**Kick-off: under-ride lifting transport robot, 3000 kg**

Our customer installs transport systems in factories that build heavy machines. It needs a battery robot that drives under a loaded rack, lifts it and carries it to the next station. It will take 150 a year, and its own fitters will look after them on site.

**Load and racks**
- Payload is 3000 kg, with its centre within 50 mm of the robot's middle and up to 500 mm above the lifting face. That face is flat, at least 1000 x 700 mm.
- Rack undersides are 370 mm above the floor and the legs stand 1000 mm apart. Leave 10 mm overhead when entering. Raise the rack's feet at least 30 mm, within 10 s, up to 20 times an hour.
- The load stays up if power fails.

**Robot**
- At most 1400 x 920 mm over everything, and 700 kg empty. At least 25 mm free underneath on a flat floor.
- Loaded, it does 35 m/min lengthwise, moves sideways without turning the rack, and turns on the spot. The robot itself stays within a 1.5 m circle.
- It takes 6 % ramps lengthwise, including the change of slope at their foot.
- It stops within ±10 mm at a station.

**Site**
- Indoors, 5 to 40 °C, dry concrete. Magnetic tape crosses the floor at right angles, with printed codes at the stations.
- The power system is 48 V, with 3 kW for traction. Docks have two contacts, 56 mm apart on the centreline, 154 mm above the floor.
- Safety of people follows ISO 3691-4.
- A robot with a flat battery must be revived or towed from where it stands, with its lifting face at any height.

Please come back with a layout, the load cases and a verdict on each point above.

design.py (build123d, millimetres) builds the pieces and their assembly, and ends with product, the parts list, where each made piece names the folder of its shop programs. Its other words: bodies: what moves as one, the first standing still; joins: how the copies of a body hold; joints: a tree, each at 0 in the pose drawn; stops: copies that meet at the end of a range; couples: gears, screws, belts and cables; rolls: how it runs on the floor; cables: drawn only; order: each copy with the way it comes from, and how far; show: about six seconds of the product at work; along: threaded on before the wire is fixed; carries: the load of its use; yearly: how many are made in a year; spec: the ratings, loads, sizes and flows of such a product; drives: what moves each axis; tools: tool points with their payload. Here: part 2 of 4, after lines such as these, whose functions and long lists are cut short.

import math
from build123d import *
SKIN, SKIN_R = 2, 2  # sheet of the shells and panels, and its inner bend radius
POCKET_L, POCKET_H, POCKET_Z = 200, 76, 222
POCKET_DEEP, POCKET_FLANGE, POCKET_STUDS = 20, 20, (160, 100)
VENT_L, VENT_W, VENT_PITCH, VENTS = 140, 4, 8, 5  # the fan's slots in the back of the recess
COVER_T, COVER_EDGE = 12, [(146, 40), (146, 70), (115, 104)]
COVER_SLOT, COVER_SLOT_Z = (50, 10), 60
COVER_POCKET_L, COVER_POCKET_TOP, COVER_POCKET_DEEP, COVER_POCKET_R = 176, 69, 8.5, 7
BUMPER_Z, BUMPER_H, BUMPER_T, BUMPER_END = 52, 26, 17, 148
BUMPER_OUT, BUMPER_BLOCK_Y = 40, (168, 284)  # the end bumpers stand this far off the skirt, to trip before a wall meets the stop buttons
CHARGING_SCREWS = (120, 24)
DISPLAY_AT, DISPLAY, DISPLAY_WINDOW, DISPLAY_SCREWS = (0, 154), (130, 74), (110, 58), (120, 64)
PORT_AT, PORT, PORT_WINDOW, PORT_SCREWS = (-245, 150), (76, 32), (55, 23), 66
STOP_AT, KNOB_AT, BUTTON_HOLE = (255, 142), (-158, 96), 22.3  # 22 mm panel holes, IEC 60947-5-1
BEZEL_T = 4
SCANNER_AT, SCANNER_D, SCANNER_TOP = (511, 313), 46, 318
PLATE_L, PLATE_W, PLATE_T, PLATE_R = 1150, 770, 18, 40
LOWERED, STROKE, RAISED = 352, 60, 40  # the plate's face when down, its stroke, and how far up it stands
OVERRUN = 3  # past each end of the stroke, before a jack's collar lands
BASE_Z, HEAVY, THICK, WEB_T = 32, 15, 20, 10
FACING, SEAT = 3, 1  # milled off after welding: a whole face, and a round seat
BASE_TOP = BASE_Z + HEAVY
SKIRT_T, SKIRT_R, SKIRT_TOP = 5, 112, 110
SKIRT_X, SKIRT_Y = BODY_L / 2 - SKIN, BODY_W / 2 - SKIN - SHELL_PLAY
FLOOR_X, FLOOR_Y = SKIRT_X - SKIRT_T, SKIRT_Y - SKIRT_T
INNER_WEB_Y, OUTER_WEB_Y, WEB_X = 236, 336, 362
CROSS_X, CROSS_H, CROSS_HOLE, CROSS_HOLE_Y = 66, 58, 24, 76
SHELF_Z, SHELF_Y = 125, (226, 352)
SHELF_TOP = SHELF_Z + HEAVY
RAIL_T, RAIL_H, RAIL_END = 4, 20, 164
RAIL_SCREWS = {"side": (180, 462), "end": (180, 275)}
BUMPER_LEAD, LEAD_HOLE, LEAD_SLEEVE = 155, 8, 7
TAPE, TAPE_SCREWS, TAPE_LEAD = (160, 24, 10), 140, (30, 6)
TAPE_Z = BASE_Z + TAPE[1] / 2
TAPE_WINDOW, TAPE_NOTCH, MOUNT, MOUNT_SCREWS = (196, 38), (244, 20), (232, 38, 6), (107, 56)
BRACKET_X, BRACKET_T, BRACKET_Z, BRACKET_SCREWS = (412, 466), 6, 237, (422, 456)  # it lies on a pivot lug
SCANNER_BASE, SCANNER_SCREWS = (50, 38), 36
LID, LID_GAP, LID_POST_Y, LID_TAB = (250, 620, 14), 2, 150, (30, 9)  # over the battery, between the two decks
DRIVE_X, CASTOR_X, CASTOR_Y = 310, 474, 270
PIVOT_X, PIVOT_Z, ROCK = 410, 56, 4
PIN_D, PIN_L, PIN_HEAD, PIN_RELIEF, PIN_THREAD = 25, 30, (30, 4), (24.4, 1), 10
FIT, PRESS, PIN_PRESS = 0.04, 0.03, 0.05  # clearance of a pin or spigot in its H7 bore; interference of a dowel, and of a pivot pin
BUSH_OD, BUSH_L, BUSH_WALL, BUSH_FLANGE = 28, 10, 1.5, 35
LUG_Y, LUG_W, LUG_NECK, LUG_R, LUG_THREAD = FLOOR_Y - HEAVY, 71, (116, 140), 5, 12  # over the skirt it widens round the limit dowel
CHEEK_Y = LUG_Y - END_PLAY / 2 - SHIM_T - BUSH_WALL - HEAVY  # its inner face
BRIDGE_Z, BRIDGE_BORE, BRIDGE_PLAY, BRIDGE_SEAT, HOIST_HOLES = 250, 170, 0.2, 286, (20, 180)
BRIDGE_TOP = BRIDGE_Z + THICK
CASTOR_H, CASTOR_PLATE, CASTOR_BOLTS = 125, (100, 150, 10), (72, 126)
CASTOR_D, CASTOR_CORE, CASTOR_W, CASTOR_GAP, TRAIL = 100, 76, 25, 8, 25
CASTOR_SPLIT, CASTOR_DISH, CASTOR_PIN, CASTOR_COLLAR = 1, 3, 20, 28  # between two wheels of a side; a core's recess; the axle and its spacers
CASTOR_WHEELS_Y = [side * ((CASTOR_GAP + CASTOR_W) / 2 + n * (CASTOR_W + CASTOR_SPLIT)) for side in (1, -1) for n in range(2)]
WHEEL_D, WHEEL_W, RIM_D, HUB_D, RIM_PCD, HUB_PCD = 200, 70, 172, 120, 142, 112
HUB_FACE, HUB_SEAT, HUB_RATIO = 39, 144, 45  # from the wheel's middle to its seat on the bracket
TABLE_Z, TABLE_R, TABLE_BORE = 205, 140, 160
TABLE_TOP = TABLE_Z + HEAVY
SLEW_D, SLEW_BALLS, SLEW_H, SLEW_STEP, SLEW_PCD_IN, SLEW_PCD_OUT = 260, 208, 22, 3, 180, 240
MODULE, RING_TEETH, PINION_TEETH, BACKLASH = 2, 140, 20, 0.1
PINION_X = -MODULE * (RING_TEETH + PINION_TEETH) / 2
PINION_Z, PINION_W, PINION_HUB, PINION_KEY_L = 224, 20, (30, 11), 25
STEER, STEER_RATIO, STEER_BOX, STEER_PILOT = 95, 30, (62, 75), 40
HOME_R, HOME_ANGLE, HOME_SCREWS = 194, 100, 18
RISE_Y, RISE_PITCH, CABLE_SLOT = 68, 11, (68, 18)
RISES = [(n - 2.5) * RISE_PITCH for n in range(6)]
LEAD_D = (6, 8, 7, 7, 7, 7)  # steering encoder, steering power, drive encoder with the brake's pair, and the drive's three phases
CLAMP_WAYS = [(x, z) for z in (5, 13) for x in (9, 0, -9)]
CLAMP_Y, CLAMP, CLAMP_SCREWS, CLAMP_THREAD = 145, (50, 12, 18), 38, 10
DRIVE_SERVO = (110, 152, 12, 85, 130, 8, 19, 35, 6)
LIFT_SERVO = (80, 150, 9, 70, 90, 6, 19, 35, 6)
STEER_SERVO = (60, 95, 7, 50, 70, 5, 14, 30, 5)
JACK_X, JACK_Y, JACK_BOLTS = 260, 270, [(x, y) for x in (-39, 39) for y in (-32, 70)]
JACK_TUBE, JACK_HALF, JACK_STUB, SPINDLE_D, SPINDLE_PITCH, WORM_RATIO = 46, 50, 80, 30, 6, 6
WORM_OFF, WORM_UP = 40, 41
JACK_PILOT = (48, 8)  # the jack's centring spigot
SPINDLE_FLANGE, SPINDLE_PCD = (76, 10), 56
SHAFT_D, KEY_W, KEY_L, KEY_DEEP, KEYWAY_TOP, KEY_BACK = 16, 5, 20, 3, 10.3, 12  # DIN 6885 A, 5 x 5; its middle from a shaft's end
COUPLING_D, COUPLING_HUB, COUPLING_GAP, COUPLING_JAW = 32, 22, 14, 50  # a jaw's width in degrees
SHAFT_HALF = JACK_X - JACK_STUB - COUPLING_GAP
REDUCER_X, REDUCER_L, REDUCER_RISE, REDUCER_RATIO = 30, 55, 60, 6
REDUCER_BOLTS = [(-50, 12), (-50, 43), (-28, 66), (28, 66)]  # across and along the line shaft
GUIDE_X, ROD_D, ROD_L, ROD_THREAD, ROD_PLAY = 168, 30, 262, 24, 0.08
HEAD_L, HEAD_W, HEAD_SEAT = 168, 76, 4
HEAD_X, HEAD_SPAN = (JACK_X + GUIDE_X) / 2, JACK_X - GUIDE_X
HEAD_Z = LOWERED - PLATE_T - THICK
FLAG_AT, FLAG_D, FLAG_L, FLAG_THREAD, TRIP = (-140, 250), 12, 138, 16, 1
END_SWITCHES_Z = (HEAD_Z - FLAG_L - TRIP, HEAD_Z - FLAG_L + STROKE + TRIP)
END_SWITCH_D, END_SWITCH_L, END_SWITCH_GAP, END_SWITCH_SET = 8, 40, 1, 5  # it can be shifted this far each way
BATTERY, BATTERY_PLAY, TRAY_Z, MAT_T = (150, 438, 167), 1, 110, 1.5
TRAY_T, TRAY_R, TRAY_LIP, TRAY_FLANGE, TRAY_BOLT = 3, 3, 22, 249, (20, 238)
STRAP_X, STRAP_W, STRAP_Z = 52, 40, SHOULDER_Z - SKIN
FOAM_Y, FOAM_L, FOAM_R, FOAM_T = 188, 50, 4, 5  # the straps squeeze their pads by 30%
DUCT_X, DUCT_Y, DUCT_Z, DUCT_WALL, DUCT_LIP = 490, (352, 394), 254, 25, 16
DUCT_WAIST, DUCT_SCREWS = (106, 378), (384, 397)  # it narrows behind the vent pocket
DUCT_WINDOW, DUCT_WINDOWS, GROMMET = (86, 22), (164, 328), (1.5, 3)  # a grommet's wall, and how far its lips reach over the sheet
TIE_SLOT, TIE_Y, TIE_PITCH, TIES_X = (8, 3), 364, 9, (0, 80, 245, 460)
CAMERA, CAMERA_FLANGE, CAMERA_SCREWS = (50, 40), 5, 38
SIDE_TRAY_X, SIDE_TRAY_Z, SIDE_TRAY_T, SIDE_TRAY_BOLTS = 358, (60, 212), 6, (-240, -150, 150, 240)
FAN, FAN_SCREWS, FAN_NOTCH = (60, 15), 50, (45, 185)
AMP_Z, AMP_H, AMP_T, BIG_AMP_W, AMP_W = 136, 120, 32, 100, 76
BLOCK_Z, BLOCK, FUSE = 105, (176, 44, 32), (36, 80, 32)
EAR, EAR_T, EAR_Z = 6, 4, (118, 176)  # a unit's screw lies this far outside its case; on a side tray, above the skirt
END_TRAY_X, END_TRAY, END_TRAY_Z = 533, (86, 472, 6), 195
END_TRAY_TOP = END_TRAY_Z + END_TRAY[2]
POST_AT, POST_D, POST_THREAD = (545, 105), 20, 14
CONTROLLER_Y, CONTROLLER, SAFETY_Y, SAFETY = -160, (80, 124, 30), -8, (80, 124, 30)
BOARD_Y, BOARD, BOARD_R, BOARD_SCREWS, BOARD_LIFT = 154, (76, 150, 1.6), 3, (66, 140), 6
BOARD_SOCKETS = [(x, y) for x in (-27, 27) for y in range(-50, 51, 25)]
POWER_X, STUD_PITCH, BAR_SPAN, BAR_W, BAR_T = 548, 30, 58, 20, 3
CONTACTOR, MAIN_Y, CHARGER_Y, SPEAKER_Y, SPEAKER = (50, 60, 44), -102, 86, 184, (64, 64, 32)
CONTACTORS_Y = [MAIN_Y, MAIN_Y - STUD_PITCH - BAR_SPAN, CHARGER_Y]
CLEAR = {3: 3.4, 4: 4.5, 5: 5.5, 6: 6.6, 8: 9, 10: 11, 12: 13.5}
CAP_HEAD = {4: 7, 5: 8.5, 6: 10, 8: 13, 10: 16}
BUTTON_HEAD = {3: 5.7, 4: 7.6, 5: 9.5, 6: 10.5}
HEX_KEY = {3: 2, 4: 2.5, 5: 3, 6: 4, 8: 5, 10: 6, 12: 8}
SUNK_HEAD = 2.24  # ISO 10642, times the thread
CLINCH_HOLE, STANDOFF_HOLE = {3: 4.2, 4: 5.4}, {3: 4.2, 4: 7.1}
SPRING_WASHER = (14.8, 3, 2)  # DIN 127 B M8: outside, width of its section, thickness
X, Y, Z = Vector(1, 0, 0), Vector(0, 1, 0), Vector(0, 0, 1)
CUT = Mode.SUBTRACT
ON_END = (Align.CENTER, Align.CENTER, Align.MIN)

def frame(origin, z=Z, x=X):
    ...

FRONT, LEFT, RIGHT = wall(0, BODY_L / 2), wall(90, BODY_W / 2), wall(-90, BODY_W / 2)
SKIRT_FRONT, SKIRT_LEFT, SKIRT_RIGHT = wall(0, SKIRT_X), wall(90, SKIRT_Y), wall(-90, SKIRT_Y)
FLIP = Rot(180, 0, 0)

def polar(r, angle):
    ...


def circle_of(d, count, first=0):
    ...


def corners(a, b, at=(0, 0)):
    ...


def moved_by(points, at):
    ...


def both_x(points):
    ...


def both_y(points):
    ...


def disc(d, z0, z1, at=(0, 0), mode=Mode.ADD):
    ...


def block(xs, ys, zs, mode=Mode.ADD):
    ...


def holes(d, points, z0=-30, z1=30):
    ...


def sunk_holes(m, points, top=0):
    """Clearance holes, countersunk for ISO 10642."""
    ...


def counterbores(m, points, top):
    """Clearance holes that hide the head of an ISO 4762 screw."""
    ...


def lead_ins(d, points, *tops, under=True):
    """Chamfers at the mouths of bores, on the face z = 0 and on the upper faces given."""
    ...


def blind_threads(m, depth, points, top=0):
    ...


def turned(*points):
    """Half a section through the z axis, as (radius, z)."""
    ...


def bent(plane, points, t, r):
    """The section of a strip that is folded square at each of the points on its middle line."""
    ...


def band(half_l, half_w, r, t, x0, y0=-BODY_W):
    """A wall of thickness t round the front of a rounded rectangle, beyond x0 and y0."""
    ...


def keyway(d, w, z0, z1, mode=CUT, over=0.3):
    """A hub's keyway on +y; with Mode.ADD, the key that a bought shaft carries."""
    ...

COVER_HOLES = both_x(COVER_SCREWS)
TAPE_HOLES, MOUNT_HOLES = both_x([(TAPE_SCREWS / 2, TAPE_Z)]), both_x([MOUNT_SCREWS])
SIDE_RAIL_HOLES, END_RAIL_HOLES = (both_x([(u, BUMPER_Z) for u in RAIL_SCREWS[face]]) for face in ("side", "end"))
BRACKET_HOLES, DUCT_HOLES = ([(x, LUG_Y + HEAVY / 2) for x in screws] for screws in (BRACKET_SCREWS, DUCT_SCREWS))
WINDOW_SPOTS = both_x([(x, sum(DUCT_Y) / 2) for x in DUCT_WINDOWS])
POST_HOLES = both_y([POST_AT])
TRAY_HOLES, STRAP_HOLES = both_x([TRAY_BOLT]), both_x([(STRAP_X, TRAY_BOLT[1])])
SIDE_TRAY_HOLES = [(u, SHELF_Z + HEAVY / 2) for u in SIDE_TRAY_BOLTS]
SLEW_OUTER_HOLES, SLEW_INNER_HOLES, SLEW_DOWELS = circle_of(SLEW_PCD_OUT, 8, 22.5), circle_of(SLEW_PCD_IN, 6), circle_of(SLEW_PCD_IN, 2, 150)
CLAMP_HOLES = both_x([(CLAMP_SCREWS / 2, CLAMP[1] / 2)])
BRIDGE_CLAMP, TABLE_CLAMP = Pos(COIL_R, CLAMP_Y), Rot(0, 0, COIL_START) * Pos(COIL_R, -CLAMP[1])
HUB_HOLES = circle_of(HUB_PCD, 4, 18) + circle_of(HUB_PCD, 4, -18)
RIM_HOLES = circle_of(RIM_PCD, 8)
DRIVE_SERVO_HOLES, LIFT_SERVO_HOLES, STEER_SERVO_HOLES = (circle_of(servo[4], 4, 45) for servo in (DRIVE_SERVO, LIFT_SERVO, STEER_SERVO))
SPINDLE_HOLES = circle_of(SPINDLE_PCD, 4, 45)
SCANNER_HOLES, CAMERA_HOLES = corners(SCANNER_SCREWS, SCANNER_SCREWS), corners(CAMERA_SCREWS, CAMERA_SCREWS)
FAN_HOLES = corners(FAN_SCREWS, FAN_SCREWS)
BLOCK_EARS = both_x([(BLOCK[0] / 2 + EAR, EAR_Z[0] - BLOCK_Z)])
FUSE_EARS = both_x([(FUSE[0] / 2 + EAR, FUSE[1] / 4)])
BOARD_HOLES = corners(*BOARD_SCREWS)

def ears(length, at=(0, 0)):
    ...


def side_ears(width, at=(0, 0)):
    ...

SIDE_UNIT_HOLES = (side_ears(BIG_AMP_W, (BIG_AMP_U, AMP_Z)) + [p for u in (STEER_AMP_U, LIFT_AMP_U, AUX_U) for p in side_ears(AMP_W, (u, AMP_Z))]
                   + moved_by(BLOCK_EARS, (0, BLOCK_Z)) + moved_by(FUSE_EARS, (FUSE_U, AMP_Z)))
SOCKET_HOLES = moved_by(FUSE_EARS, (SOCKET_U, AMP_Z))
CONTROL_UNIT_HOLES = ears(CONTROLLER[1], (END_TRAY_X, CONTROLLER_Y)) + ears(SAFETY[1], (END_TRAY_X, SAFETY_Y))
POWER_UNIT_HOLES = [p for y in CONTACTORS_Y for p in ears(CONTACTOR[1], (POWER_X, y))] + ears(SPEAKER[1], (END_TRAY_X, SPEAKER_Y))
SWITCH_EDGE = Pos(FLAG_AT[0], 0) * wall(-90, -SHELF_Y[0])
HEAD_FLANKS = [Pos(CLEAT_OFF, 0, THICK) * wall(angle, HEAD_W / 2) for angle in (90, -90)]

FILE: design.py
def make_vent_pocket():
    """The recess in the side panel: a grip, with the fan's air slots in its back."""
    mid, edge = SKIN / 2, POCKET_H / 2 + SKIN / 2
    with BuildPart() as pocket:
        extrude(bent(Plane.YZ, both_x([(POCKET_H / 2 + POCKET_FLANGE, -mid), (edge, -mid), (edge, mid - POCKET_DEEP)]), SKIN, SKIN_R), amount=POCKET_L / 2 - SKIN_R, both=True)
        extrude(bent(Plane.XZ, both_x([(POCKET_L / 2 + mid, -0.5), (POCKET_L / 2 + mid, mid - POCKET_DEEP)]), SKIN, SKIN_R), amount=POCKET_H / 2 - SKIN_R, both=True)
        with BuildSketch():
            with GridLocations(0, VENT_PITCH, 1, VENTS):
                SlotOverall(VENT_L, VENT_W)
        extrude(amount=-POCKET_DEEP, mode=CUT)
        holes(CLEAR[4], corners(*POCKET_STUDS))
        holes(4, FAN_HOLES)
    return pocket.part


def make_sensor_cover():
    with BuildPart() as cover:
        with BuildSketch() as face:
            Polygon(*both_x(COVER_EDGE), align=None)
            fillet(face.vertices(), 3)
            with Locations((0, COVER_SLOT_Z)):
                SlotOverall(*COVER_SLOT, mode=CUT)
        extrude(amount=COVER_T)
        with BuildSketch():
            with Locations((0, COVER_POCKET_TOP)):
                RectangleRounded(COVER_POCKET_L, COVER_POCKET_TOP, COVER_POCKET_R, align=(Align.CENTER, Align.MAX))
        extrude(amount=COVER_POCKET_DEEP, mode=CUT)
        holes(CLEAR[4], COVER_HOLES)
    return cover.part


def make_bumper_rail():
    with BuildPart() as rail:
        with BuildSketch():
            add(band(SKIRT_X + BUMPER_OUT + RAIL_T, SKIRT_Y + RAIL_T, SKIRT_R + RAIL_T, RAIL_T, RAIL_END, RAIL_END))
        extrude(amount=RAIL_H / 2, both=True)
        for face, m, points, top in ((SKIRT_LEFT, 4, SIDE_RAIL_HOLES, RAIL_T), (SKIRT_FRONT, 5, END_RAIL_HOLES, BUMPER_OUT + RAIL_T)):
            with Locations(face):
                sunk_holes(m, [(u, 0) for u, _ in points], top)
    return rail.part


def make_bumper_block():  # holds the end of a rail ahead of the stop button and the knob
    with BuildPart() as spacer:
        block((SKIRT_X, SKIRT_X + BUMPER_OUT), BUMPER_BLOCK_Y, (-RAIL_H / 2, RAIL_H / 2))
        with Locations(SKIRT_FRONT):
            holes(CLEAR[5], [(u, 0) for u in RAIL_SCREWS["end"]], -1, BUMPER_OUT + 1)
    return spacer.part


def make_charging_frame():
    """Brings the charging plate out with the rear bumpers. The screws that hold it to the shell lie deep in it, under the plate."""
    with BuildPart() as spacer:
        with BuildSketch():
            RectangleRounded(DISPLAY[0] + 4, DISPLAY[1] + 4, 6)
            RectangleRounded(*DISPLAY_WINDOW, 3, mode=CUT)
        extrude(amount=BUMPER_OUT)
        holes(CLEAR[3], corners(*DISPLAY_SCREWS))
        holes(BUTTON_HEAD[3] + 1, corners(*DISPLAY_SCREWS), BEZEL_T, BUMPER_OUT)
        blind_threads(3, 8, corners(*CHARGING_SCREWS), BUMPER_OUT)
    return spacer.part


def make_sensor_mount():  # closes a window in the skirt from inside
    length, height, t = MOUNT
    with BuildPart() as mount:
        with BuildSketch():
            with Locations((0, BASE_Z)):
                RectangleRounded(length, height, 3, align=(Align.CENTER, Align.MIN))
        extrude(amount=t)
        holes(4, TAPE_HOLES + MOUNT_HOLES)
        holes(LEAD_HOLE, moved_by([TAPE_LEAD], (0, TAPE_Z)))
    return mount.part


def make_scanner_bracket():
    (x0, x1), (x, y), side = BRACKET_X, SCANNER_AT, SCANNER_BASE[0] / 2
    with BuildPart() as bracket:
        with BuildSketch() as plan:
            Polygon((x0, FLOOR_Y), (x0, LUG_Y - BRACKET_T), (x - side, y), (x - side, y - side), (x + side, y - side), (x + side, y + side), (x1, FLOOR_Y), align=None)
            fillet(plan.vertices(), 4)
        extrude(amount=BRACKET_T, dir=Z)
        holes(CLEAR[4], moved_by(SCANNER_HOLES, SCANNER_AT))
        holes(CLEAR[6], BRACKET_HOLES)
    return bracket.part


# ================================================================ trays
TRAY_WALL_X, TRAY_WALL_Y = (side / 2 + BATTERY_PLAY + TRAY_T / 2 for side in BATTERY[:2])
STRAP_H = STRAP_Z - SHELF_TOP - TRAY_T


def make_battery_tray():
    mid, y, x = TRAY_T / 2, TRAY_WALL_Y, TRAY_WALL_X
    flange = SHELF_TOP - TRAY_Z + mid
    with BuildPart() as tray:
        extrude(bent(Plane.YZ, both_x([(TRAY_FLANGE, flange), (y, flange), (y, -mid)]), TRAY_T, TRAY_R), amount=x - mid - TRAY_R, both=True)
        extrude(bent(Plane.XZ, both_x([(x, TRAY_LIP), (x, -mid)]), TRAY_T, TRAY_R), amount=y - mid - TRAY_R, both=True)
        holes(CLEAR[6], both_y(TRAY_HOLES + STRAP_HOLES), 0, 2 * flange)
        holes(3, CAMERA_HOLES)
    return tray.part


def make_battery_mat():
    with BuildPart() as mat:
        with BuildSketch():
            RectangleRounded(*[side - 2 * TRAY_R for side in BATTERY[:2]], 6)
        extrude(amount=MAT_T)
    return mat.part


def make_battery_strap():
    mid = TRAY_T / 2
    with BuildPart() as strap:
        extrude(bent(Plane.YZ, both_x([(TRAY_FLANGE, mid), (TRAY_WALL_Y, mid), (TRAY_WALL_Y, STRAP_H + mid)]), TRAY_T, TRAY_R), amount=STRAP_W / 2, both=True)
        holes(CLEAR[6], both_y([(0, TRAY_BOLT[1])]))
        holes(STANDOFF_HOLE[4], both_y([(0, LID_POST_Y)]), 0, 2 * STRAP_H)
    return strap.part


def make_battery_pad():
    with BuildPart() as pad:
        with BuildSketch():
            RectangleRounded(STRAP_W, FOAM_L, FOAM_R)
        extrude(amount=FOAM_T)
    return pad.part


def make_side_tray():
    (low, top), (half, notch) = SIDE_TRAY_Z, FAN_NOTCH
    with BuildPart() as tray:
        with BuildSketch() as face:
            Polygon(*both_x([(SIDE_TRAY_X, low), (SIDE_TRAY_X, top), (half, top), (half, notch)]), align=None)
            fillet(face.vertices(), 6)
        extrude(amount=SIDE_TRAY_T)
        holes(CLEAR[6], SIDE_TRAY_HOLES)
        holes(4, SIDE_UNIT_HOLES + SOCKET_HOLES)
    return tray.part


def make_cable_duct():
    """A trough from lug to lug. Cables come up through its grommets or in at its ends, and are tied down through the rows of two or three slots."""
    (inner, outer), (waist, narrow), mid = DUCT_Y, DUCT_WAIST, SKIN / 2
    with BuildPart() as duct:
        extrude(bent(Plane.YZ, [(inner + mid, DUCT_WALL), (inner + mid, mid), (outer - mid, mid), (outer - mid, DUCT_LIP)], SKIN, SKIN_R), amount=DUCT_X, both=True)
        block((-waist, waist), (narrow, outer), (0, DUCT_LIP), CUT)
        fillet([edge for edge in duct.edges().filter_by(Axis.Y) if edge.center().Z > DUCT_LIP - 1], 3)
        with BuildSketch():
            with Locations(*WINDOW_SPOTS):
                SlotOverall(*DUCT_WINDOW)
            with Locations(*[(x, TIE_Y + n * TIE_PITCH) for x in sorted({side * x for x in TIES_X for side in (-1, 1)}) for n in range(2 if abs(x) < waist else 3)]):
                SlotOverall(*TIE_SLOT)
        extrude(amount=SKIN, mode=CUT)
        holes(CLEAR[4], both_x(DUCT_HOLES))
    return duct.part


def end_tray(threads, standoffs=()):
    with BuildPart() as tray:
        with BuildSketch():
            with Locations((END_TRAY_X, 0)):
                RectangleRounded(*END_TRAY[:2], 6)
        extrude(amount=END_TRAY[2])
        sunk_holes(6, POST_HOLES, END_TRAY[2])
        holes(4, threads)
        if standoffs:
            holes(STANDOFF_HOLE[3], standoffs)
    return tray.part


BOARD_POSTS = moved_by(BOARD_HOLES, (END_TRAY_X, BOARD_Y))


def make_control_tray():
    return end_tray(CONTROL_UNIT_HOLES, BOARD_POSTS)


def make_power_tray():
    return end_tray(POWER_UNIT_HOLES)


POST_L = END_TRAY_Z - BASE_TOP


def make_tray_post():
    with BuildPart() as post:
        disc(POST_D, 0, POST_L)
        chamfer(post.edges().filter_by(GeomType.CIRCLE), 0.5)
        with Locations(Pos(0, 0, POST_L), FLIP):
            blind_threads(6, POST_THREAD, [(0, 0)])
    return post.part


def make_bus_bar():
    with BuildPart() as bar:
        with BuildSketch():
            RectangleRounded(BAR_W, BAR_SPAN + BAR_W + 4, 4)
        extrude(amount=BAR_T)
        holes(CLEAR[8], both_y([(0, BAR_SPAN / 2)]))
    return bar.part


def make_sensor_board():
    with BuildPart() as board:
        with BuildSketch():
            RectangleRounded(*BOARD[:2], BOARD_R)
        extrude(amount=BOARD[2])
        holes(3.2, BOARD_HOLES)
    return board.part


# ================================================================ bought units
# Their keyed plugs, in the unit's own frame: the plug's end, the way it points, its diameter.
PLUG_L, LUG_REACH = 8, 34
AMP_TOP, FUSE_TOP = AMP_H / 2 + PLUG_L, FUSE[1] / 2 + PLUG_L
END_SWITCH_TIP = FLAG_AT[1] - FLAG_D / 2 - END_SWITCH_GAP - SHELF_Y[0]
FUSE_PLUGS = [((x, FUSE_TOP, 20), Y, 16) for x in (-9, 9)]
PLUGS = {
    "Drive motor": [((x, 75, HUB_FACE - SEAT + THICK - RISE_Y), Y, 10) for x in RISES[2:]],
    "Steering motor": [((x, 53, -8), Z, 12) for x in (-7, 7)],
    "Lift motor": [((x, y, -LIFT_SERVO[1] - PLUG_L), -Z, d) for x, y, d in ((22, 14, 16), (22, -10, 12))],
    "Home switch": [((8 + PLUG_L, 0, -12), X, 8)],
    "End switch": [((0, 0, END_SWITCH_L - END_SWITCH_TIP + PLUG_L), Z, END_SWITCH_D)],
    "Drive amplifier": [((x, AMP_TOP, z), Y, d) for x, z, d in ((-12, 9, 11), (-24, 24, 10), (-12, 24, 10), (0, 24, 10), (38, 17, 16), (-40, 17, 13), (18, 17, 13))],
    "Servo amplifier": [((x, AMP_TOP, z), Y, d) for x, z, d in ((-9, 9, 12), (-27, 9, 15), (27, 24, 13), (-27, 24, 13), (9, 24, 13), (9, 9, 8), (27, 9, 8))],
    "Converter": [((x, AMP_TOP, 17), Y, 12) for x in (-20, 20, 0)],
    "Radio": [((x, AMP_TOP, 17), Y, d) for x, d in ((-20, 11), (20, 9))],
    "Distribution block": [((x, BLOCK[1] / 2 + PLUG_L, z), Y, 15) for x in (-72, -24, 24, 72) for z in (8, 24)] + [((72, -BLOCK[1] / 2 - PLUG_L, 24), -Y, 14)],
    "Fuse holder": FUSE_PLUGS,
    "Charging fuse": [*FUSE_PLUGS, ((-9, -FUSE_TOP, 16), -Y, 14)],
    "Charging socket": [((0, -FUSE_TOP, z), -Y, 14) for z in (8, 24)],
    "Fan": [((FAN[0] / 2 + PLUG_L, 0, 6), X, 6)],
    "Controller": [((x, y, CONTROLLER[2] + PLUG_L), Z, 11) for x in (-24, 18) for y in range(-48, 49, 32)],
    "Safety controller": [((x, y, SAFETY[2] + PLUG_L), Z, 12) for x in (-26, 0, 26) for y in range(-50, 51, 20)],
    "Speaker": [((0, 22, SPEAKER[2] + PLUG_L), Z, 8)],
    "Contactor": [((-CONTACTOR[0] / 2 - PLUG_L, 0, 14), -X, 9)],
    "Battery": [((-BATTERY[0] / 2 - PLUG_L, y, z), -X, d) for y, z, d in ((-160, 140, 18), (-190, 105, 18))]
    + [((BATTERY[0] / 2 + PLUG_L, y, z), X, d) for y, z, d in ((160, 112, 14), (-195, 140, 11), (-175, 140, 11), (-155, 140, 11))],
    "Floor camera": [((0, -CAMERA[0] / 2 - PLUG_L, -24), -Y, 11)],
    "Scanner": [((-SCANNER_BASE[0] / 2 - PLUG_L, 16, 18), -X, 11)],
    "Display": [((30, 0, -14 - PLUG_L), -Z, 11)],
    "Charging plate": [((x, 0, -8 - PLUG_L), -Z, d) for x, d in ((-26, 14), (26, 14), (0, 10))],
    "Service socket": [((x, 0, -16 - PLUG_L), -Z, 11) for x in (-14, 14)],
    "Aerial": [((0, 0, -6 - PLUG_L), -Z, 9)],
}
# Leads and terminals that have no plug.
LEADS = {
    "Tape sensor": [((*TAPE_LEAD, -LEAD_SLEEVE), -Z)],
    "Bumper edge": [((BUMPER_LEAD, SKIRT_Y - LEAD_SLEEVE, 0), -Y)],
    "Stop button contacts": [((0, 19, -39), Y)],
    "Knob contacts": [((0, 20, -37), Y)],
    "Cable lug": [((-LUG_REACH, 0, 7), -X)],
    "Sensor board": [((x, y, BOARD[2]), Z) for x, y in BOARD_SOCKETS],
}


def plugs(unit):
    for end, way, d in PLUGS[unit]:
        with Locations(Location(Plane(end, z_dir=-way))):
            disc(d - 2, 0, PLUG_L + 2)
            disc(d, PLUG_L / 2, PLUG_L + 2)


def servo_rotor_section(servo, play=0.0):
    """Shaft, magnet core, brake disc and encoder disc."""
    size, length, _, _, _, _, shaft, *_ = servo
    r, steps = shaft / 2 + play / 5, []
    for z0, z1, d in ((0.18, 0.62, 0.5), (0.72, 0.76, 0.58), (0.88, 0.9, 0.4)):
        steps += [(r, play - z0 * length), (d * size / 2 + play, play - z0 * length), (d * size / 2 + play, -play - z1 * length), (r, -play - z1 * length)]
    return turned((0, servo[7]), (r, servo[7]), *steps, (r, -0.93 * length - play), (0, -0.93 * length - play))


def servo_case(servo, unit):
    """Flange on z = 0, shaft toward +z; the corners are open for the flange screws."""
    size, length, flange, pilot, pcd, m, *_ = servo
    with BuildPart() as case:
        with BuildSketch():
            RectangleRounded(size, size, size / 16)
        extrude(amount=-flange)
        with BuildSketch():
            Rectangle(size, size)
            with GridLocations(size, size, 2, 2):
                nook = size - pcd / math.sqrt(2) + CAP_HEAD[m] + 3
                RectangleRounded(nook, nook, m / 2, mode=CUT)
        extrude(amount=-length)
        disc(pilot - FIT, 0, 3)
        if unit == "Drive motor":
            block((-12, 34), (0, 65), (-44, -3))
        if unit == "Steering motor":
            block((-14, 14), (0, 63), (-36, -16))
        plugs(unit)
        revolve(servo_rotor_section(servo, 0.4), Axis.Z, mode=CUT)
        holes(CLEAR[m], circle_of(pcd, 4, 45))
    return case.part


def servo_rotor(servo):
    *_, shaft, reach, key = servo
    with BuildPart() as rotor:
        revolve(servo_rotor_section(servo), Axis.Z)
        keyway(shaft, key, reach - 22, reach - 2, Mode.ADD)
    return rotor.part


def input_socket(servo, z):
    """The keyed bore that takes a servo's shaft when its flange lies at z."""
    *_, shaft, reach, key = servo
    disc(shaft, z, z + reach + 1, mode=CUT)
    keyway(shaft, key, z, z + reach + 1)


def make_drive_motor():
    return servo_case(DRIVE_SERVO, "Drive motor")


def make_drive_rotor():
    return servo_rotor(DRIVE_SERVO)


def make_steering_motor():
    return servo_case(STEER_SERVO, "Steering motor")


def make_steering_rotor():
    return servo_rotor(STEER_SERVO)


def make_lift_motor():
    return servo_case(LIFT_SERVO, "Lift motor")


def make_lift_rotor():
    return servo_rotor(LIFT_SERVO)


HUB_FLANGE, DRUM_FLANGE = (-HUB_FACE, 16 - HUB_FACE), (-21, -7)


def hub_spindle(play):
    """The stub that the drum runs on, with its pair of taper roller bearings as ridges."""
    disc(92 + play, HUB_FLANGE[1], 28 + play, mode=CUT if play else Mode.ADD)
    for z in (-14, 14):
        disc(108 + play, z - play / 2, z + 10 + play / 2, mode=CUT if play else Mode.ADD)


def make_hub_carrier():
    with BuildPart() as carrier:
        disc(DRIVE_SERVO[3] - FIT, -HUB_FACE - 8, -HUB_FACE)
        disc(132, *HUB_FLANGE)
        hub_spindle(0)
        holes(34, [(0, 0)], -60, 60)
        disc(48, 0, 24, mode=CUT)
        holes(8, HUB_HOLES, *HUB_FLANGE)
    return carrier.part


def make_hub_drum():
    with BuildPart() as drum:
        disc(HUB_D - FIT, DRUM_FLANGE[0], WHEEL_W / 2 + 7)
        chamfer(drum.edges().group_by(Axis.Z)[-1], 2)
        disc(160, *DRUM_FLANGE)
        hub_spindle(0.1)
        holes(8, RIM_HOLES, *DRUM_FLANGE)
    return drum.part


def make_hub_sun():
    with BuildPart() as sun:
        disc(33.9, -HUB_FACE - 6, 27)
        disc(47.6, 0.05, 23.95)
        input_socket(DRIVE_SERVO, SEAT - HUB_FACE - THICK)
    return sun.part


def make_wheel_rim():
    with BuildPart() as rim:
        disc(RIM_D, -WHEEL_W / 2, WHEEL_W / 2)
        holes(HUB_D, [(0, 0)], -WHEEL_W, WHEEL_W)
        disc(162, -WHEEL_W / 2, DRUM_FLANGE[1], mode=CUT)
        counterbores(8, RIM_HOLES, WHEEL_W / 2)
    return rim.part


def tread(d, core, width, edge):
    with BuildPart() as tyre:
        disc(d, -width / 2, width / 2)
        fillet(tyre.edges().filter_by(GeomType.CIRCLE), edge)
        holes(core, [(0, 0)], -width, width)
    return tyre.part


def make_tyre():
    return tread(WHEEL_D, RIM_D, WHEEL_W, 5)


def race(side):
    """One half of the slewing ring's track; the row of balls is drawn as a ridge on the inner ring."""
    r, mid, gap = SLEW_BALLS / 2, (SLEW_H + SLEW_STEP) / 2, 0.25 * side
    return [(r + gap, mid - 5), (r + 5 + (0.05 if side > 0 else 0), mid), (r + gap, mid + 5)]


def make_slewing_inner():
    with BuildPart() as ring:
        revolve(turned((TABLE_BORE / 2, 0), (SLEW_BALLS / 2 - 0.25, 0), *race(-1), (SLEW_BALLS / 2 - 0.25, SLEW_H), (TABLE_BORE / 2, SLEW_H)), Axis.Z)
        counterbores(8, SLEW_INNER_HOLES, SLEW_H)
        holes(6, SLEW_DOWELS)
    return ring.part


def make_slewing_outer():
    top, r = SLEW_STEP + SLEW_H, (SLEW_D - FIT) / 2
    with BuildPart() as ring:
        revolve(turned((r, SLEW_STEP), (SLEW_BALLS / 2 + 0.25, SLEW_STEP), *race(1), (SLEW_BALLS / 2 + 0.25, top), (r - 1, top), (r, top - 1)), Axis.Z)
        holes(8, SLEW_OUTER_HOLES)
    return ring.part


STEER_THREAD, STEER_SHAFT_END = 12, PINION_Z + PINION_W - TABLE_Z - 0.5


def make_steering_gearbox():
    side, length = STEER_BOX
    with BuildPart() as case:
        with BuildSketch():
            RectangleRounded(side, side, 5)
        extrude(amount=-length)
        disc(STEER_PILOT - FIT, 0, 4)
        disc(STEER_SERVO[3], -length, 4 - length, mode=CUT)
        holes(20.1, [(0, 0)])
        holes(26.1, [(0, 0)], -length, -20)
        disc(46, -40.05, -13.95, mode=CUT)
        holes(5, STEER_SERVO_HOLES, -STEER_THREAD, 0)
        holes(5, STEER_SERVO_HOLES, -length, STEER_THREAD - length)
    return case.part


def make_steering_output():
    with BuildPart() as shaft:
        disc(45, -30, -14)
        disc(20, -14, PINION_Z - PINION_HUB[1] - TABLE_Z)
        disc(SHAFT_D, 0, STEER_SHAFT_END)
        keyway(SHAFT_D, KEY_W, STEER_SHAFT_END - 1 - PINION_KEY_L, STEER_SHAFT_END - 1, Mode.ADD)
        disc(6, STEER_SHAFT_END - 18, STEER_SHAFT_END, mode=CUT)
    return shaft.part


def make_steering_sun():
    with BuildPart() as sun:
        disc(26, 5 - STEER_BOX[1], -40)
        disc(45, -40, -30.1)
        input_socket(STEER_SERVO, -STEER_BOX[1])
    return sun.part


def castor_king_pin(play, mode):
    under = CASTOR_H - CASTOR_PLATE[2]
    disc(50 + play, under - 9, under, mode=mode)
    disc(76 + play, under - 9 - play / 2, under - 4 + play / 2, mode=mode)


def make_castor_plate():
    with BuildPart() as plate:
        with BuildSketch(Plane.XY.offset(CASTOR_H)):
            RectangleRounded(*CASTOR_PLATE[:2], 8)
        extrude(amount=-CASTOR_PLATE[2])
        castor_king_pin(0, Mode.ADD)
        holes(CLEAR[10], corners(*CASTOR_BOLTS), 0, CASTOR_H)
    return plate.part


def make_castor_fork():
    with BuildPart() as fork:
        disc(96, CASTOR_D + 2, CASTOR_H - CASTOR_PLATE[2] - 0.3)
        with BuildSketch(Plane.XZ):
            Polygon((44, CASTOR_D + 3), (-46, CASTOR_D + 3), (-TRAIL - 20, CASTOR_D / 2), (-TRAIL + 14, CASTOR_D / 2 - 14), align=None)
            with Locations((-TRAIL, CASTOR_D / 2)):
                Circle(21)
        extrude(amount=CASTOR_GAP / 2 - 0.1, both=True)
        castor_king_pin(0.1, CUT)
        with Locations(frame((-TRAIL, 0, CASTOR_D / 2), Y)):
            reach, hub = max(CASTOR_WHEELS_Y) + CASTOR_W / 2, CASTOR_W / 2 - CASTOR_DISH + 0.1
            disc(CASTOR_COLLAR, -reach, reach)
            for y in CASTOR_WHEELS_Y:
                disc(CASTOR_COLLAR, y - hub, y + hub, mode=CUT)
            disc(CASTOR_PIN - FIT, -reach, reach)
    return fork.part


def make_castor_wheel():
    with BuildPart() as wheel:
        disc(CASTOR_CORE, -CASTOR_W / 2, CASTOR_W / 2)
        with Locations(Location(), FLIP):
            disc(CASTOR_CORE - 12, CASTOR_W / 2 - CASTOR_DISH, CASTOR_W / 2, mode=CUT)
        holes(CASTOR_PIN, [(0, 0)])
    return wheel.part

def make_castor_tyre():
    return tread(CASTOR_D, CASTOR_CORE, CASTOR_W, 1.5)


JACK_FOOT, JACK_TAIL, COLLAR_H, WORM_WHEEL = 16, -55, 8, (57.6, 22, 60)
WORM = frame((0, WORM_OFF, WORM_UP), X, Y)


def make_jack_housing():
    with BuildPart() as housing:
        block((-JACK_HALF, JACK_HALF), (-43, 81), (0, JACK_FOOT))
        fillet(housing.edges().filter_by(Axis.Z), 8)
        disc(76, 0, 2 * WORM_UP)
        disc(50, 0, 2 * WORM_UP + 10)
        r, deep = (JACK_PILOT[0] - FIT) / 2, JACK_PILOT[1]
        revolve(turned((0, 0), (r, 0), (r, 1 - deep), (JACK_TUBE / 2, -deep), (0, -deep)), Axis.Z)
        disc(JACK_TUBE, JACK_TAIL - OVERRUN - 5, 0)
        block((-JACK_HALF + 4, JACK_HALF - 4), (WORM_OFF - 14, WORM_OFF + 14), (0, WORM_UP))
        with Locations(WORM):
            disc(40, -JACK_HALF, JACK_HALF)
            holes(SHAFT_D + 0.1, [(0, 0)], -JACK_STUB, JACK_STUB)
            disc(23, -24.05, 24.05, mode=CUT)
        disc(WORM_WHEEL[0] + 0.1, WORM_WHEEL[1] - 0.05, WORM_WHEEL[2] + 0.05, mode=CUT)
        disc(SPINDLE_D + 0.1, 0, 3 * WORM_UP, mode=CUT)
        disc(39, JACK_TAIL - OVERRUN, JACK_TAIL + COLLAR_H + STROKE + OVERRUN, mode=CUT)  # the stop collar's way
        holes(CLEAR[10], JACK_BOLTS, 0, JACK_FOOT)
    return housing.part


def make_jack_worm():
    with BuildPart() as worm:
        disc(SHAFT_D, -JACK_STUB, JACK_STUB)
        disc(22, -24, 24)
        for end in (-1, 1):
            middle = end * (JACK_STUB - KEY_BACK)
            keyway(SHAFT_D, KEY_W, middle - KEY_L / 2, middle + KEY_L / 2, Mode.ADD)
    return worm.part


def make_jack_wheel():
    with BuildPart() as wheel:
        disc(*WORM_WHEEL)
        disc(SPINDLE_D + 0.1, *WORM_WHEEL[1:], mode=CUT)
    return wheel.part


SPINDLE_TOP = HEAD_Z - SHELF_TOP


def make_jack_spindle():
    with BuildPart() as spindle:
        disc(38, JACK_TAIL, JACK_TAIL + COLLAR_H)
        disc(SPINDLE_D, JACK_TAIL, SPINDLE_TOP)
        disc(SPINDLE_FLANGE[0], SPINDLE_TOP - SPINDLE_FLANGE[1], SPINDLE_TOP)
        disc(ROD_D - FIT, SPINDLE_TOP, SPINDLE_TOP + HEAD_SEAT - 1)
        holes(8, SPINDLE_HOLES, 0, SPINDLE_TOP)
    return spindle.part


def sectors(width, count, first):
    """Jaws of a coupling or lobes of its spider, seen along the shaft."""
    with BuildSketch() as section:
        for middle in range(first, first + 360, 360 // count):
            Polygon((0, 0), polar(COUPLING_D, middle - width / 2), polar(COUPLING_D, middle + width / 2), align=None)
        Circle(COUPLING_D / 2, mode=Mode.INTERSECT)
        Circle(SHAFT_D / 2 + 1, mode=CUT)
    return section.sketch


def make_coupling():
    """One hub; its shaft ends on z = 0, where its two jaws begin."""
    with BuildPart() as hub:
        disc(COUPLING_D, -COUPLING_HUB, 0)
        holes(SHAFT_D, [(0, 0)])
        with Locations((0, 0, -COUPLING_HUB)):
            lead_ins(SHAFT_D, [(0, 0)])
        extrude(sectors(COUPLING_JAW, 2, 45), amount=COUPLING_GAP - 1, dir=Z)
        keyway(SHAFT_D, KEY_W, -COUPLING_HUB, 0)
        with Locations(frame((0, 0, 0), Y, Z)):
            holes(5, [(-KEY_BACK, 0)], 0, COUPLING_D)
    return hub.part


def make_coupling_spider():
    with BuildPart() as spider:
        disc(SHAFT_D + 2, 1, COUPLING_GAP - 1)
        extrude(sectors(90 - COUPLING_JAW, 4, 0).moved(Pos(0, 0, 1)), amount=COUPLING_GAP - 2, dir=Z)
        holes(8, [(0, 0)])
    return spider.part


REDUCER_FOOT, REDUCER_THREAD = 12, 14


def make_lift_reducer():
    """Output axis on z, the servo's face on z = 0, the foot toward -y."""
    with BuildPart() as case:
        block((-40, 40), (-WORM_UP, REDUCER_RISE + 40), (0, REDUCER_L))
        fillet(case.edges().filter_by(Axis.Z).group_by(Axis.Y)[-1], 5)
        block((-60, 40), (-WORM_UP, REDUCER_FOOT - WORM_UP), (0, REDUCER_L + 22))
        holes(28.1, [(0, 0)], 0, REDUCER_L)
        disc(67, 15.95, 40.05, mode=CUT)
        disc(LIFT_SERVO[3], 0, 4, (0, REDUCER_RISE), CUT)
        disc(32.1, 0, 46, (0, REDUCER_RISE), CUT)
        disc(54, 15.95, 40.05, (0, REDUCER_RISE), CUT)
        holes(6, moved_by(LIFT_SERVO_HOLES, (0, REDUCER_RISE)), 0, REDUCER_THREAD)
        with Locations(frame((0, -WORM_UP, 0), -Y)):
            holes(CLEAR[8], REDUCER_BOLTS, -REDUCER_FOOT, 0)
    return case.part


def make_reducer_output():
    with BuildPart() as hub:
        disc(28, -2, REDUCER_L + 2)
        disc(66, 16, 40)
        holes(SHAFT_D, [(0, 0)], -5, 2 * REDUCER_L)
        keyway(SHAFT_D, KEY_W, -5, 2 * REDUCER_L)
    return hub.part


def make_reducer_input():
    with BuildPart() as hub:
        disc(32, 5, 45)
        disc(53, 16, 40)
        input_socket(LIFT_SERVO, 0)
    return hub.part


def make_home_switch():
    with BuildPart() as switch:
        block((-8, 8), (-15, 15), (TABLE_TOP + 3 - BRIDGE_Z, 0))
        plugs("Home switch")
        holes(4, both_y([(0, HOME_SCREWS / 2)]), -12, 0)
    return switch.part


def make_end_switch():
    with BuildPart() as switch:
        disc(END_SWITCH_D, -END_SWITCH_TIP, END_SWITCH_L - END_SWITCH_TIP)
        plugs("End switch")
    return switch.part


def cased(size, screws, unit=None, ribs=0):
    """An electrical unit's case, with an ear for each screw."""
    w, length, h = size
    with BuildPart() as case:
        with BuildSketch():
            RectangleRounded(w, length, 3)
        extrude(amount=h)
        with BuildSketch():
            for x, y in screws:
                with Locations((x - math.copysign(EAR / 2, x), y) if abs(x) > w / 2 else (x, y - math.copysign(EAR / 2, y))):
                    RectangleRounded(3 * EAR - 1, 3 * EAR - 1, 3)
        extrude(amount=EAR_T)
        if ribs:
            with Locations((0, 0, h)), GridLocations(8, 0, ribs, 1):
                Box(4, length - 20, 6, mode=CUT)
        if unit:
            plugs(unit)
        holes(CLEAR[4], screws)
    return case.part


def make_drive_amplifier():
    return cased((BIG_AMP_W, AMP_H, AMP_T), side_ears(BIG_AMP_W), "Drive amplifier", 11)


def make_servo_amplifier():
    return cased((AMP_W, AMP_H, AMP_T), side_ears(AMP_W), "Servo amplifier", 8)


def make_converter():
    return cased((AMP_W, AMP_H, AMP_T), side_ears(AMP_W), "Converter", 7)


def make_radio():
    return cased((AMP_W, AMP_H, AMP_T), side_ears(AMP_W), "Radio")


def make_controller():
    return cased(CONTROLLER, ears(CONTROLLER[1]), "Controller")


def make_safety_controller():
    return cased(SAFETY, ears(SAFETY[1]), "Safety controller")


def make_speaker():
    with BuildPart() as speaker:
        add(cased(SPEAKER, ears(SPEAKER[1]), "Speaker"))
        holes(3, [(0, -8), *moved_by(circle_of(16, 6) + circle_of(32, 12), (0, -8))], SPEAKER[2] - 4, SPEAKER[2])
    return speaker.part


STUDS, STUD_L = both_y([(0, STUD_PITCH / 2)]), 14


def make_contactor():
    with BuildPart() as case:
        add(cased(CONTACTOR, ears(CONTACTOR[1]), "Contactor"))
        for at in STUDS:
            disc(8, CONTACTOR[2], CONTACTOR[2] + STUD_L, at)
        block((-12, 12), (-1, 1), (CONTACTOR[2], CONTACTOR[2] + STUD_L))
    return case.part


def fuse_holder(unit):
    """The fuse sits in a carrier that is pulled out by its grip, toward the side panel."""
    with BuildPart() as case:
        add(cased(FUSE, FUSE_EARS, unit))
        with Locations((0, 0, FUSE[2])), GridLocations(16, 0, 2, 1):
            Box(10, 40, 20, mode=CUT)
    return case.part


def make_fuse_holder():
    return fuse_holder("Fuse holder")


def make_charging_fuse():
    return fuse_holder("Charging fuse")


def make_charging_socket():
    """Takes a hand charger's keyed two-pole plug, from the side."""
    with BuildPart() as case:
        add(cased(FUSE, FUSE_EARS, "Charging socket"))
        with Locations((0, FUSE[1] / 4, FUSE[2])):
            Box(22, 30, 12, mode=CUT)
            with GridLocations(0, 16, 1, 2):
                Box(14, 8, 44, mode=CUT)
    return case.part


def make_cable_lug():
    with BuildPart() as lug:
        disc(17, 0, BAR_T)
        block((16 - LUG_REACH, 0), (-7, 7), (0, BAR_T))
        with Locations(frame((-LUG_REACH, 0, 7), X, Y)):
            disc(14, 0, 22)
        holes(8.4, [(0, 0)])
    return lug.part


def make_distribution_block():
    return cased(BLOCK, BLOCK_EARS, "Distribution block")


def make_fan():
    side, deep = FAN
    with BuildPart() as fan:
        with BuildSketch():
            RectangleRounded(side, side, 4)
        extrude(amount=deep)
        plugs("Fan")
        holes(side - 3, [(0, 0)])
        disc(26, 0, deep - 1)
        with PolarLocations(side / 4, 3):
            Box(side / 2 - 1, 3, 2, align=ON_END)
        with Locations((0, 0, deep / 2 + 1)), PolarLocations(side / 3 - 1, 7):
            Box(15, 12, 1, rotation=(40, 0, 0))
        holes(4.3, FAN_HOLES)
    return fan.part


def make_cable_clamp():
    with BuildPart() as clamp:
        Box(*CLAMP, align=(Align.CENTER, Align.MIN, Align.MIN))
        fillet(clamp.edges().filter_by(Axis.Z), 3)
        counterbores(4, CLAMP_HOLES, CLAMP[2])
        with Locations(frame((0, 0, 0), -Y)):
            for way, d in zip(CLAMP_WAYS, LEAD_D):
                holes(d + 0.4, [way])
    return clamp.part


def make_duct_grommet():
    (length, width), (skin, reach) = DUCT_WINDOW, GROMMET
    with BuildPart() as grommet:
        for grow, z0, z1, mode in ((reach, -skin, 0, Mode.ADD), (0, 0, SKIN, Mode.ADD), (reach, SKIN, SKIN + skin, Mode.ADD), (-skin, -skin, SKIN + skin, CUT)):
            with BuildSketch(Plane.XY.offset(z0)):
                SlotOverall(length + 2 * grow, width + 2 * grow)
            extrude(amount=z1 - z0, mode=mode)
    return grommet.part


def make_battery():
    with BuildPart() as battery:
        with BuildSketch():
            RectangleRounded(*BATTERY[:2], 6)
        extrude(amount=BATTERY[2])
        with Locations((0, 0, BATTERY[2])), GridLocations(40, 300, 2, 2):
            Box(24, 90, 40, mode=CUT)  # grips
        plugs("Battery")
    return battery.part


def make_floor_camera():
    side, deep = CAMERA
    with BuildPart() as camera:
        with BuildSketch():
            RectangleRounded(side, side, 4)
        extrude(amount=-deep)
        with Locations((0, 0, -deep)), GridLocations(side, side, 2, 2):
            Box(20, 20, deep - CAMERA_FLANGE, align=ON_END, mode=CUT)
        disc(40, -deep, 3 - deep, mode=CUT)  # ring light
        disc(16, -deep - 2, 3 - deep)
        plugs("Floor camera")
        holes(CLEAR[3], CAMERA_HOLES)
    return camera.part


def make_scanner():
    (side, high), r, top = SCANNER_BASE, SCANNER_D / 2, SCANNER_TOP - BRACKET_Z - BRACKET_T
    with BuildPart() as scanner:
        with BuildSketch():
            RectangleRounded(side, side, 5)
        extrude(amount=high)
        revolve(turned((0, high), (r, high), (r, high + 10), (r - 1.5, high + 11), (r - 2.5, top - 7), (r - 1, top - 6), (r - 1, top - 2), (r - 3, top), (0, top)), Axis.Z)
        plugs("Scanner")
        holes(4, SCANNER_HOLES, 0, 10)
    return scanner.part


def make_tape_sensor():
    with BuildPart() as sensor:
        Box(*TAPE, align=ON_END)
        disc(LEAD_HOLE - 0.4, -LEAD_SLEEVE, 0, TAPE_LEAD)
        holes(CLEAR[4], both_x([(TAPE_SCREWS / 2, 0)]))
        holes(9, both_x([(TAPE_SCREWS / 2, 0)]), TAPE[2] - 4, TAPE[2])
    return sensor.part


def make_bumper_edge():
    with BuildPart() as edge:
        with BuildSketch():
            add(band(SKIRT_X + BUMPER_OUT + BUMPER_T, SKIRT_Y + BUMPER_T, SKIRT_R + BUMPER_T, BUMPER_T, BUMPER_END, BUMPER_END))
        extrude(amount=BUMPER_H / 2, both=True)
        outer = [face for face in edge.faces() if (face.normal_at().X + face.normal_at().Y) > 0.9]
        fillet([e for face in outer for e in face.edges() if abs(e.center().Z) > BUMPER_H / 2 - 0.1], 8)
        with BuildSketch():
            add(band(SKIRT_X + BUMPER_OUT + RAIL_T, SKIRT_Y + RAIL_T, SKIRT_R + RAIL_T, 2 * RAIL_T, 0, 0))
        extrude(amount=RAIL_H / 2 + 0.1, both=True, mode=CUT)
        with Locations(frame((BUMPER_LEAD, SKIRT_Y, 0), Y)):
            disc(LEAD_HOLE - 0.4, -LEAD_SLEEVE, RAIL_T)
    return edge.part


def bezel(size, window, deep, screws, unit):
    with BuildPart() as case:
        with BuildSketch():
            RectangleRounded(*size, 4)
        extrude(amount=BEZEL_T)
        block((1 - window[0] / 2, window[0] / 2 - 1), (1 - window[1] / 2, window[1] / 2 - 1), (-deep, 0))
        plugs(unit)
        holes(CLEAR[3], screws)
    return case.part


SCREEN, PAD, PAD_PITCH = (108, 58, 2), (44, 50, 6), 56


def make_display():
    with BuildPart() as case:
        add(bezel(DISPLAY, DISPLAY_WINDOW, 14, corners(*DISPLAY_SCREWS), "Display"))
        with Locations((0, 0, BEZEL_T - SCREEN[2])):
            Box(*SCREEN, align=ON_END, mode=CUT)
    return case.part


def make_screen():
    with BuildPart() as glass:
        Box(*SCREEN, align=ON_END)
    return glass.part


def make_charging_plate():  # on the rear
    with BuildPart() as plate:
        add(bezel(DISPLAY, DISPLAY_WINDOW, 8, corners(*CHARGING_SCREWS), "Charging plate"))
        with Locations((0, 0, BEZEL_T / 2)), GridLocations(PAD_PITCH, 0, 2, 1):
            Box(*PAD, align=ON_END, mode=CUT)
    return plate.part


def make_charging_pad():
    with BuildPart() as pad:
        Box(*PAD, align=ON_END)
        chamfer(pad.edges().group_by(Axis.Z)[-1], 2)
    return pad.part


def make_service_socket():
    with BuildPart() as socket:
        add(bezel(PORT, PORT_WINDOW, 16, both_x([(PORT_SCREWS / 2, 0)]), "Service socket"))
        block((-22, -10), (-5, 5), (-10, BEZEL_T), CUT)  # RJ45
        block((9, 22), (-3, 3), (-8, BEZEL_T), CUT)  # USB A
        disc(5, BEZEL_T, BEZEL_T + 1.5, (0, 6))
        disc(6, -6, BEZEL_T, (0, -4), CUT)  # 24 V inlet for the pendant that releases the wheel brakes
    return socket.part


def make_aerial():  # a plastic dome outside the steel shell, on the rear
    with BuildPart() as aerial:
        add(bezel(PORT, PORT_WINDOW, 6, both_x([(PORT_SCREWS / 2, 0)]), "Aerial"))
        with BuildSketch(Plane.XY.offset(BEZEL_T)):
            RectangleRounded(PORT_WINDOW[0], PORT[1] - 4, 6)
        extrude(amount=9, taper=8)
    return aerial.part


def make_stop_button():
    with BuildPart() as body:
        disc(29.5, 0, 11)
        fillet(body.edges().group_by(Axis.Z)[-1], 1.2)
        disc(22, -13, 0)
        disc(18.3, 5, 11, mode=CUT)
    return body.part


def make_stop_button_head():
    with BuildPart() as head:
        disc(40, 20, 39)
        fillet(head.edges().group_by(Axis.Z)[-1], 9.5)
        fillet(head.edges().group_by(Axis.Z)[0], 1.5)
        disc(18, 10.2, 20)
    return head.part


def panel_nut(d, high):
    with BuildPart() as nut:
        disc(d, -SKIN - high, -SKIN)
        holes(22, [(0, 0)])
        holes(2.6, circle_of(d, 12))
    return nut.part


def make_stop_button_nut():
    return panel_nut(29, 6)


def make_stop_button_contacts():
    with BuildPart() as contacts:
        block((-14.75, 14.75), (-14.75, 14.75), (-19, -13))
        with GridLocations(10, 0, 2, 1):
            block((-4.85, 4.85), (-19, 19), (-47, -19))
    return contacts.part


def make_knob():
    with BuildPart() as knob:
        disc(30, 0, 9)
        chamfer(knob.edges().group_by(Axis.Z)[-1], 1.5)
        disc(22, -16, 10.5)
        with BuildSketch(Plane.XY.offset(9)):
            RectangleRounded(8, 27, 3.5)
        extrude(amount=16, taper=3)
    return knob.part


def make_knob_nut():
    return panel_nut(28.6, 5)


def make_knob_contacts():
    with BuildPart() as contacts:
        block((-15, 15), (-17, 17), (-20, -12))
        disc(22.1, -16, -12, mode=CUT)
        block((-4.9, 4.9), (-20, 20), (-45, -20))
    return contacts.part


# ================================================================ standard parts
def screw(standard):
    """ISO 4762 cap, ISO 7380 button, ISO 10642 countersunk or ISO 4026 set screw, by its name."""
    kind, size = standard.split(" M")
    m, length = map(int, size.split("x"))
    r, lead = m / 2, 0.12 * m
    tip = [(0, -length), (r - lead, -length), (r, lead - length)]
    top = {"ISO4762": m, "ISO7380": 0.55 * m}.get(kind, 0)
    with BuildPart() as part:
        if kind == "ISO4762":
            revolve(turned(*tip, (r, 0), (CAP_HEAD[m] / 2, 0), (CAP_HEAD[m] / 2, 0.9 * m), (CAP_HEAD[m] / 2 - 0.08 * m, m), (0, m)), Axis.Z)
        elif kind == "ISO7380":
            head = BUTTON_HEAD[m] / 2
            with BuildSketch(Plane.XZ):
                with BuildLine():
                    Polyline((0.42 * head, top), (0, top), *tip, (r, 0), (head, 0), (head, 0.15 * top))
                    RadiusArc((head, 0.15 * top), (0.42 * head, top), -1.3 * head)
                make_face()
            revolve(axis=Axis.Z)
        elif kind == "ISO10642":
            revolve(turned(*tip, (r, r - SUNK_HEAD * r), (SUNK_HEAD * r, 0), (0, 0)), Axis.Z)
        else:
            revolve(turned(*tip, (r, 0), (0, 0)), Axis.Z)
        with BuildSketch(Plane.XY.offset(top)):
            RegularPolygon(HEX_KEY[m] / 2 * {"ISO4762": 1.22, "ISO4026": 0.83}.get(kind, 1), 6, major_radius=False)
        extrude(amount=-0.4 * m, mode=CUT)
    return part.part


def ring(d, bore, z0, z1):
    with BuildPart() as part:
        disc(d, z0, z1)
        disc(bore, z0, z1, mode=CUT)
    return part.part


def nut(m, flats, high):
    with BuildPart() as part:
        with BuildSketch():
            RegularPolygon(flats / 2, 6, major_radius=False)
            Circle(m / 2, mode=CUT)
        extrude(amount=high)
    return part.part


def dowel(d, length):
    with BuildPart() as part:
        disc(d, 0, length)
        chamfer(part.edges().filter_by(GeomType.CIRCLE), d / 10)
    return part.part


def lock_nut():
    """ISO 10511 M4."""
    with BuildPart() as part:
        add(nut(4, 7, 3.2))
        revolve(turned((2, 3.2), (3.3, 3.2), (2.8, 5), (2, 5)), Axis.Z)
    return part.part


def clinch_nut(m, d, high):
    with BuildPart() as part:
        disc(d, 0, high)
        disc(CLINCH_HOLE[m], -0.9, 0)
        holes(m, [(0, 0)])
    return part.part


def stud(length):
    """Self-clinching, M4."""
    with BuildPart() as part:
        revolve(turned((0, 0), (2, 0), (2, length - 0.5), (1.5, length), (0, length)), Axis.Z)
    return part.part


def make_spring_washer():
    d, wide, t = SPRING_WASHER
    with BuildPart() as washer:
        add(ring(d, d - 2 * wide, 0, t))
        with Locations((d / 2, 0, t / 2)):
            Box(d / 2, 0.5, 4 * t, rotation=(30, 0, 0), mode=CUT)
    return washer.part


def make_pivot_bush():
    with BuildPart() as bush:
        disc(BUSH_OD, -BUSH_L, 0)
        disc(BUSH_FLANGE, 0, BUSH_WALL)
        holes(PIN_D, [(0, 0)])
    return bush.part


def make_key():
    with BuildPart() as key:
        with BuildSketch():
            SlotOverall(KEY_L, KEY_W)
        extrude(amount=KEY_W)
    return key.part


# ================================================================ where each copy stands
HALVES = (Location(), Rot(0, 0, 180))
REAR, SIDES = HALVES[1], (1, -1)


def twice(*places):
    return [half * place for half in HALVES for place in places]


def at(base, points, z=0, turn=Location()):
    return [base * Pos(x, y, z) * turn for x, y in points]


def each(bases, points, z=0, turn=Location()):
    return [place for base in bases for place in at(base, points, z, turn)]


HERE = Location()
UNIT = Pos(DRIVE_X, 0, 0)
AXLE = UNIT * frame((0, 0, WHEEL_D / 2), -Y)
SERVO_FACE = AXLE * Pos(0, 0, SEAT - HUB_FACE - THICK)
STEERING = UNIT * Pos(PINION_X, 0, TABLE_Z)
STEERING_SERVO, STEERING_SHAFT = STEERING * Pos(0, 0, -STEER_BOX[1]), STEERING * Rot(0, 0, 180 / PINION_TEETH)
PINION = STEERING_SHAFT * Pos(0, 0, PINION_Z - TABLE_Z)
PIVOTS = [frame((PIVOT_X, 0, PIVOT_Z), side * Y) for side in SIDES]
CLAMPS = [UNIT * Pos(0, 0, BRIDGE_TOP) * BRIDGE_CLAMP, UNIT * Pos(0, 0, TABLE_TOP) * TABLE_CLAMP]
CASTORS = [Pos(end * CASTOR_X, end * side * CASTOR_Y, 0) for end in SIDES for side in SIDES]
CASTOR_AXLES = [castor * frame((-TRAIL, 0, CASTOR_D / 2), Y) for castor in CASTORS]
CASTOR_WHEELS = [axle * Pos(0, 0, y) for axle in CASTOR_AXLES for y in CASTOR_WHEELS_Y]
JACKS = [Pos(end * JACK_X, JACK_Y, SHELF_TOP) for end in SIDES]
SLEEVES = [Pos(end * GUIDE_X, JACK_Y, SHELF_TOP) for end in SIDES]
LINE = frame((0, JACK_Y + WORM_OFF, SHELF_TOP + WORM_UP), X, Y)
SHAFT_ENDS = [LINE * turn * Pos(0, 0, SHAFT_HALF) for turn in (HERE, Rot(0, 180, 0))]
COUPLINGS = [end * hub for end in SHAFT_ENDS for hub in (HERE, Pos(0, 0, COUPLING_GAP) * Rot(0, 180, 0))]
REDUCER = LINE * Pos(0, 0, REDUCER_X)
LIFT_SERVO_FACE = REDUCER * Pos(0, REDUCER_RISE, 0)
HEADS = [Pos(end * HEAD_X, JACK_Y, HEAD_Z + RAISED) * half for end, half in zip(SIDES, HALVES)]
CLEATS = [head * flank for head, flank in zip(HEADS, HEAD_FLANKS)]
PLATE_Z = LOWERED + RAISED - PLATE_T
END_TRAY_FACE = Pos(0, 0, END_TRAY_TOP)
POWER_UNITS = at(REAR * END_TRAY_FACE, [(POWER_X, y) for y in CONTACTORS_Y])
TERMINALS = each(POWER_UNITS, STUDS, CONTACTOR[2])
SCANNER = Pos(*SCANNER_AT, BRACKET_Z + BRACKET_T)
SWITCH_FACE = Pos(0, 0, SHELF_Z) * SWITCH_EDGE
END_SWITCHES = at(SWITCH_EDGE, [(0, z) for z in END_SWITCHES_Z])
WINDOW, PORT_FACE, STOP_FACE, KNOB_FACE = (FRONT * Pos(*spot) for spot in (DISPLAY_AT, PORT_AT, STOP_AT, KNOB_AT))
BUMPERS = [Pos(0, 0, BUMPER_Z) * turn for turn in (HERE, FLIP)]
MIDDLES, SKIRT_MIDDLES = [FRONT, LEFT], [SKIRT_FRONT, SKIRT_LEFT]
BUSHES = [pivot * Pos(0, 0, CHEEK_Y + HEAVY) for pivot in PIVOTS]
POCKET = LEFT * Pos(0, POCKET_Z)


def upright(x, y, z):
    """A plate that stands along the robot, with its back at y."""
    return frame((x, y, z), -Y)


PLACES = {
    # chassis
    "Base plate": [Pos(0, 0, BASE_Z)],
    "End plate": twice(Pos(0, 0, BASE_Z)),
    "Skirt": twice(HERE),
    "Inner web": twice(upright(0, INNER_WEB_Y + WEB_T, BASE_TOP)),
    "Outer web": twice(upright(0, OUTER_WEB_Y + WEB_T, BASE_TOP)),
    "Cross member": twice(frame((CROSS_X - THICK / 2, 0, BASE_TOP), X, Y)),
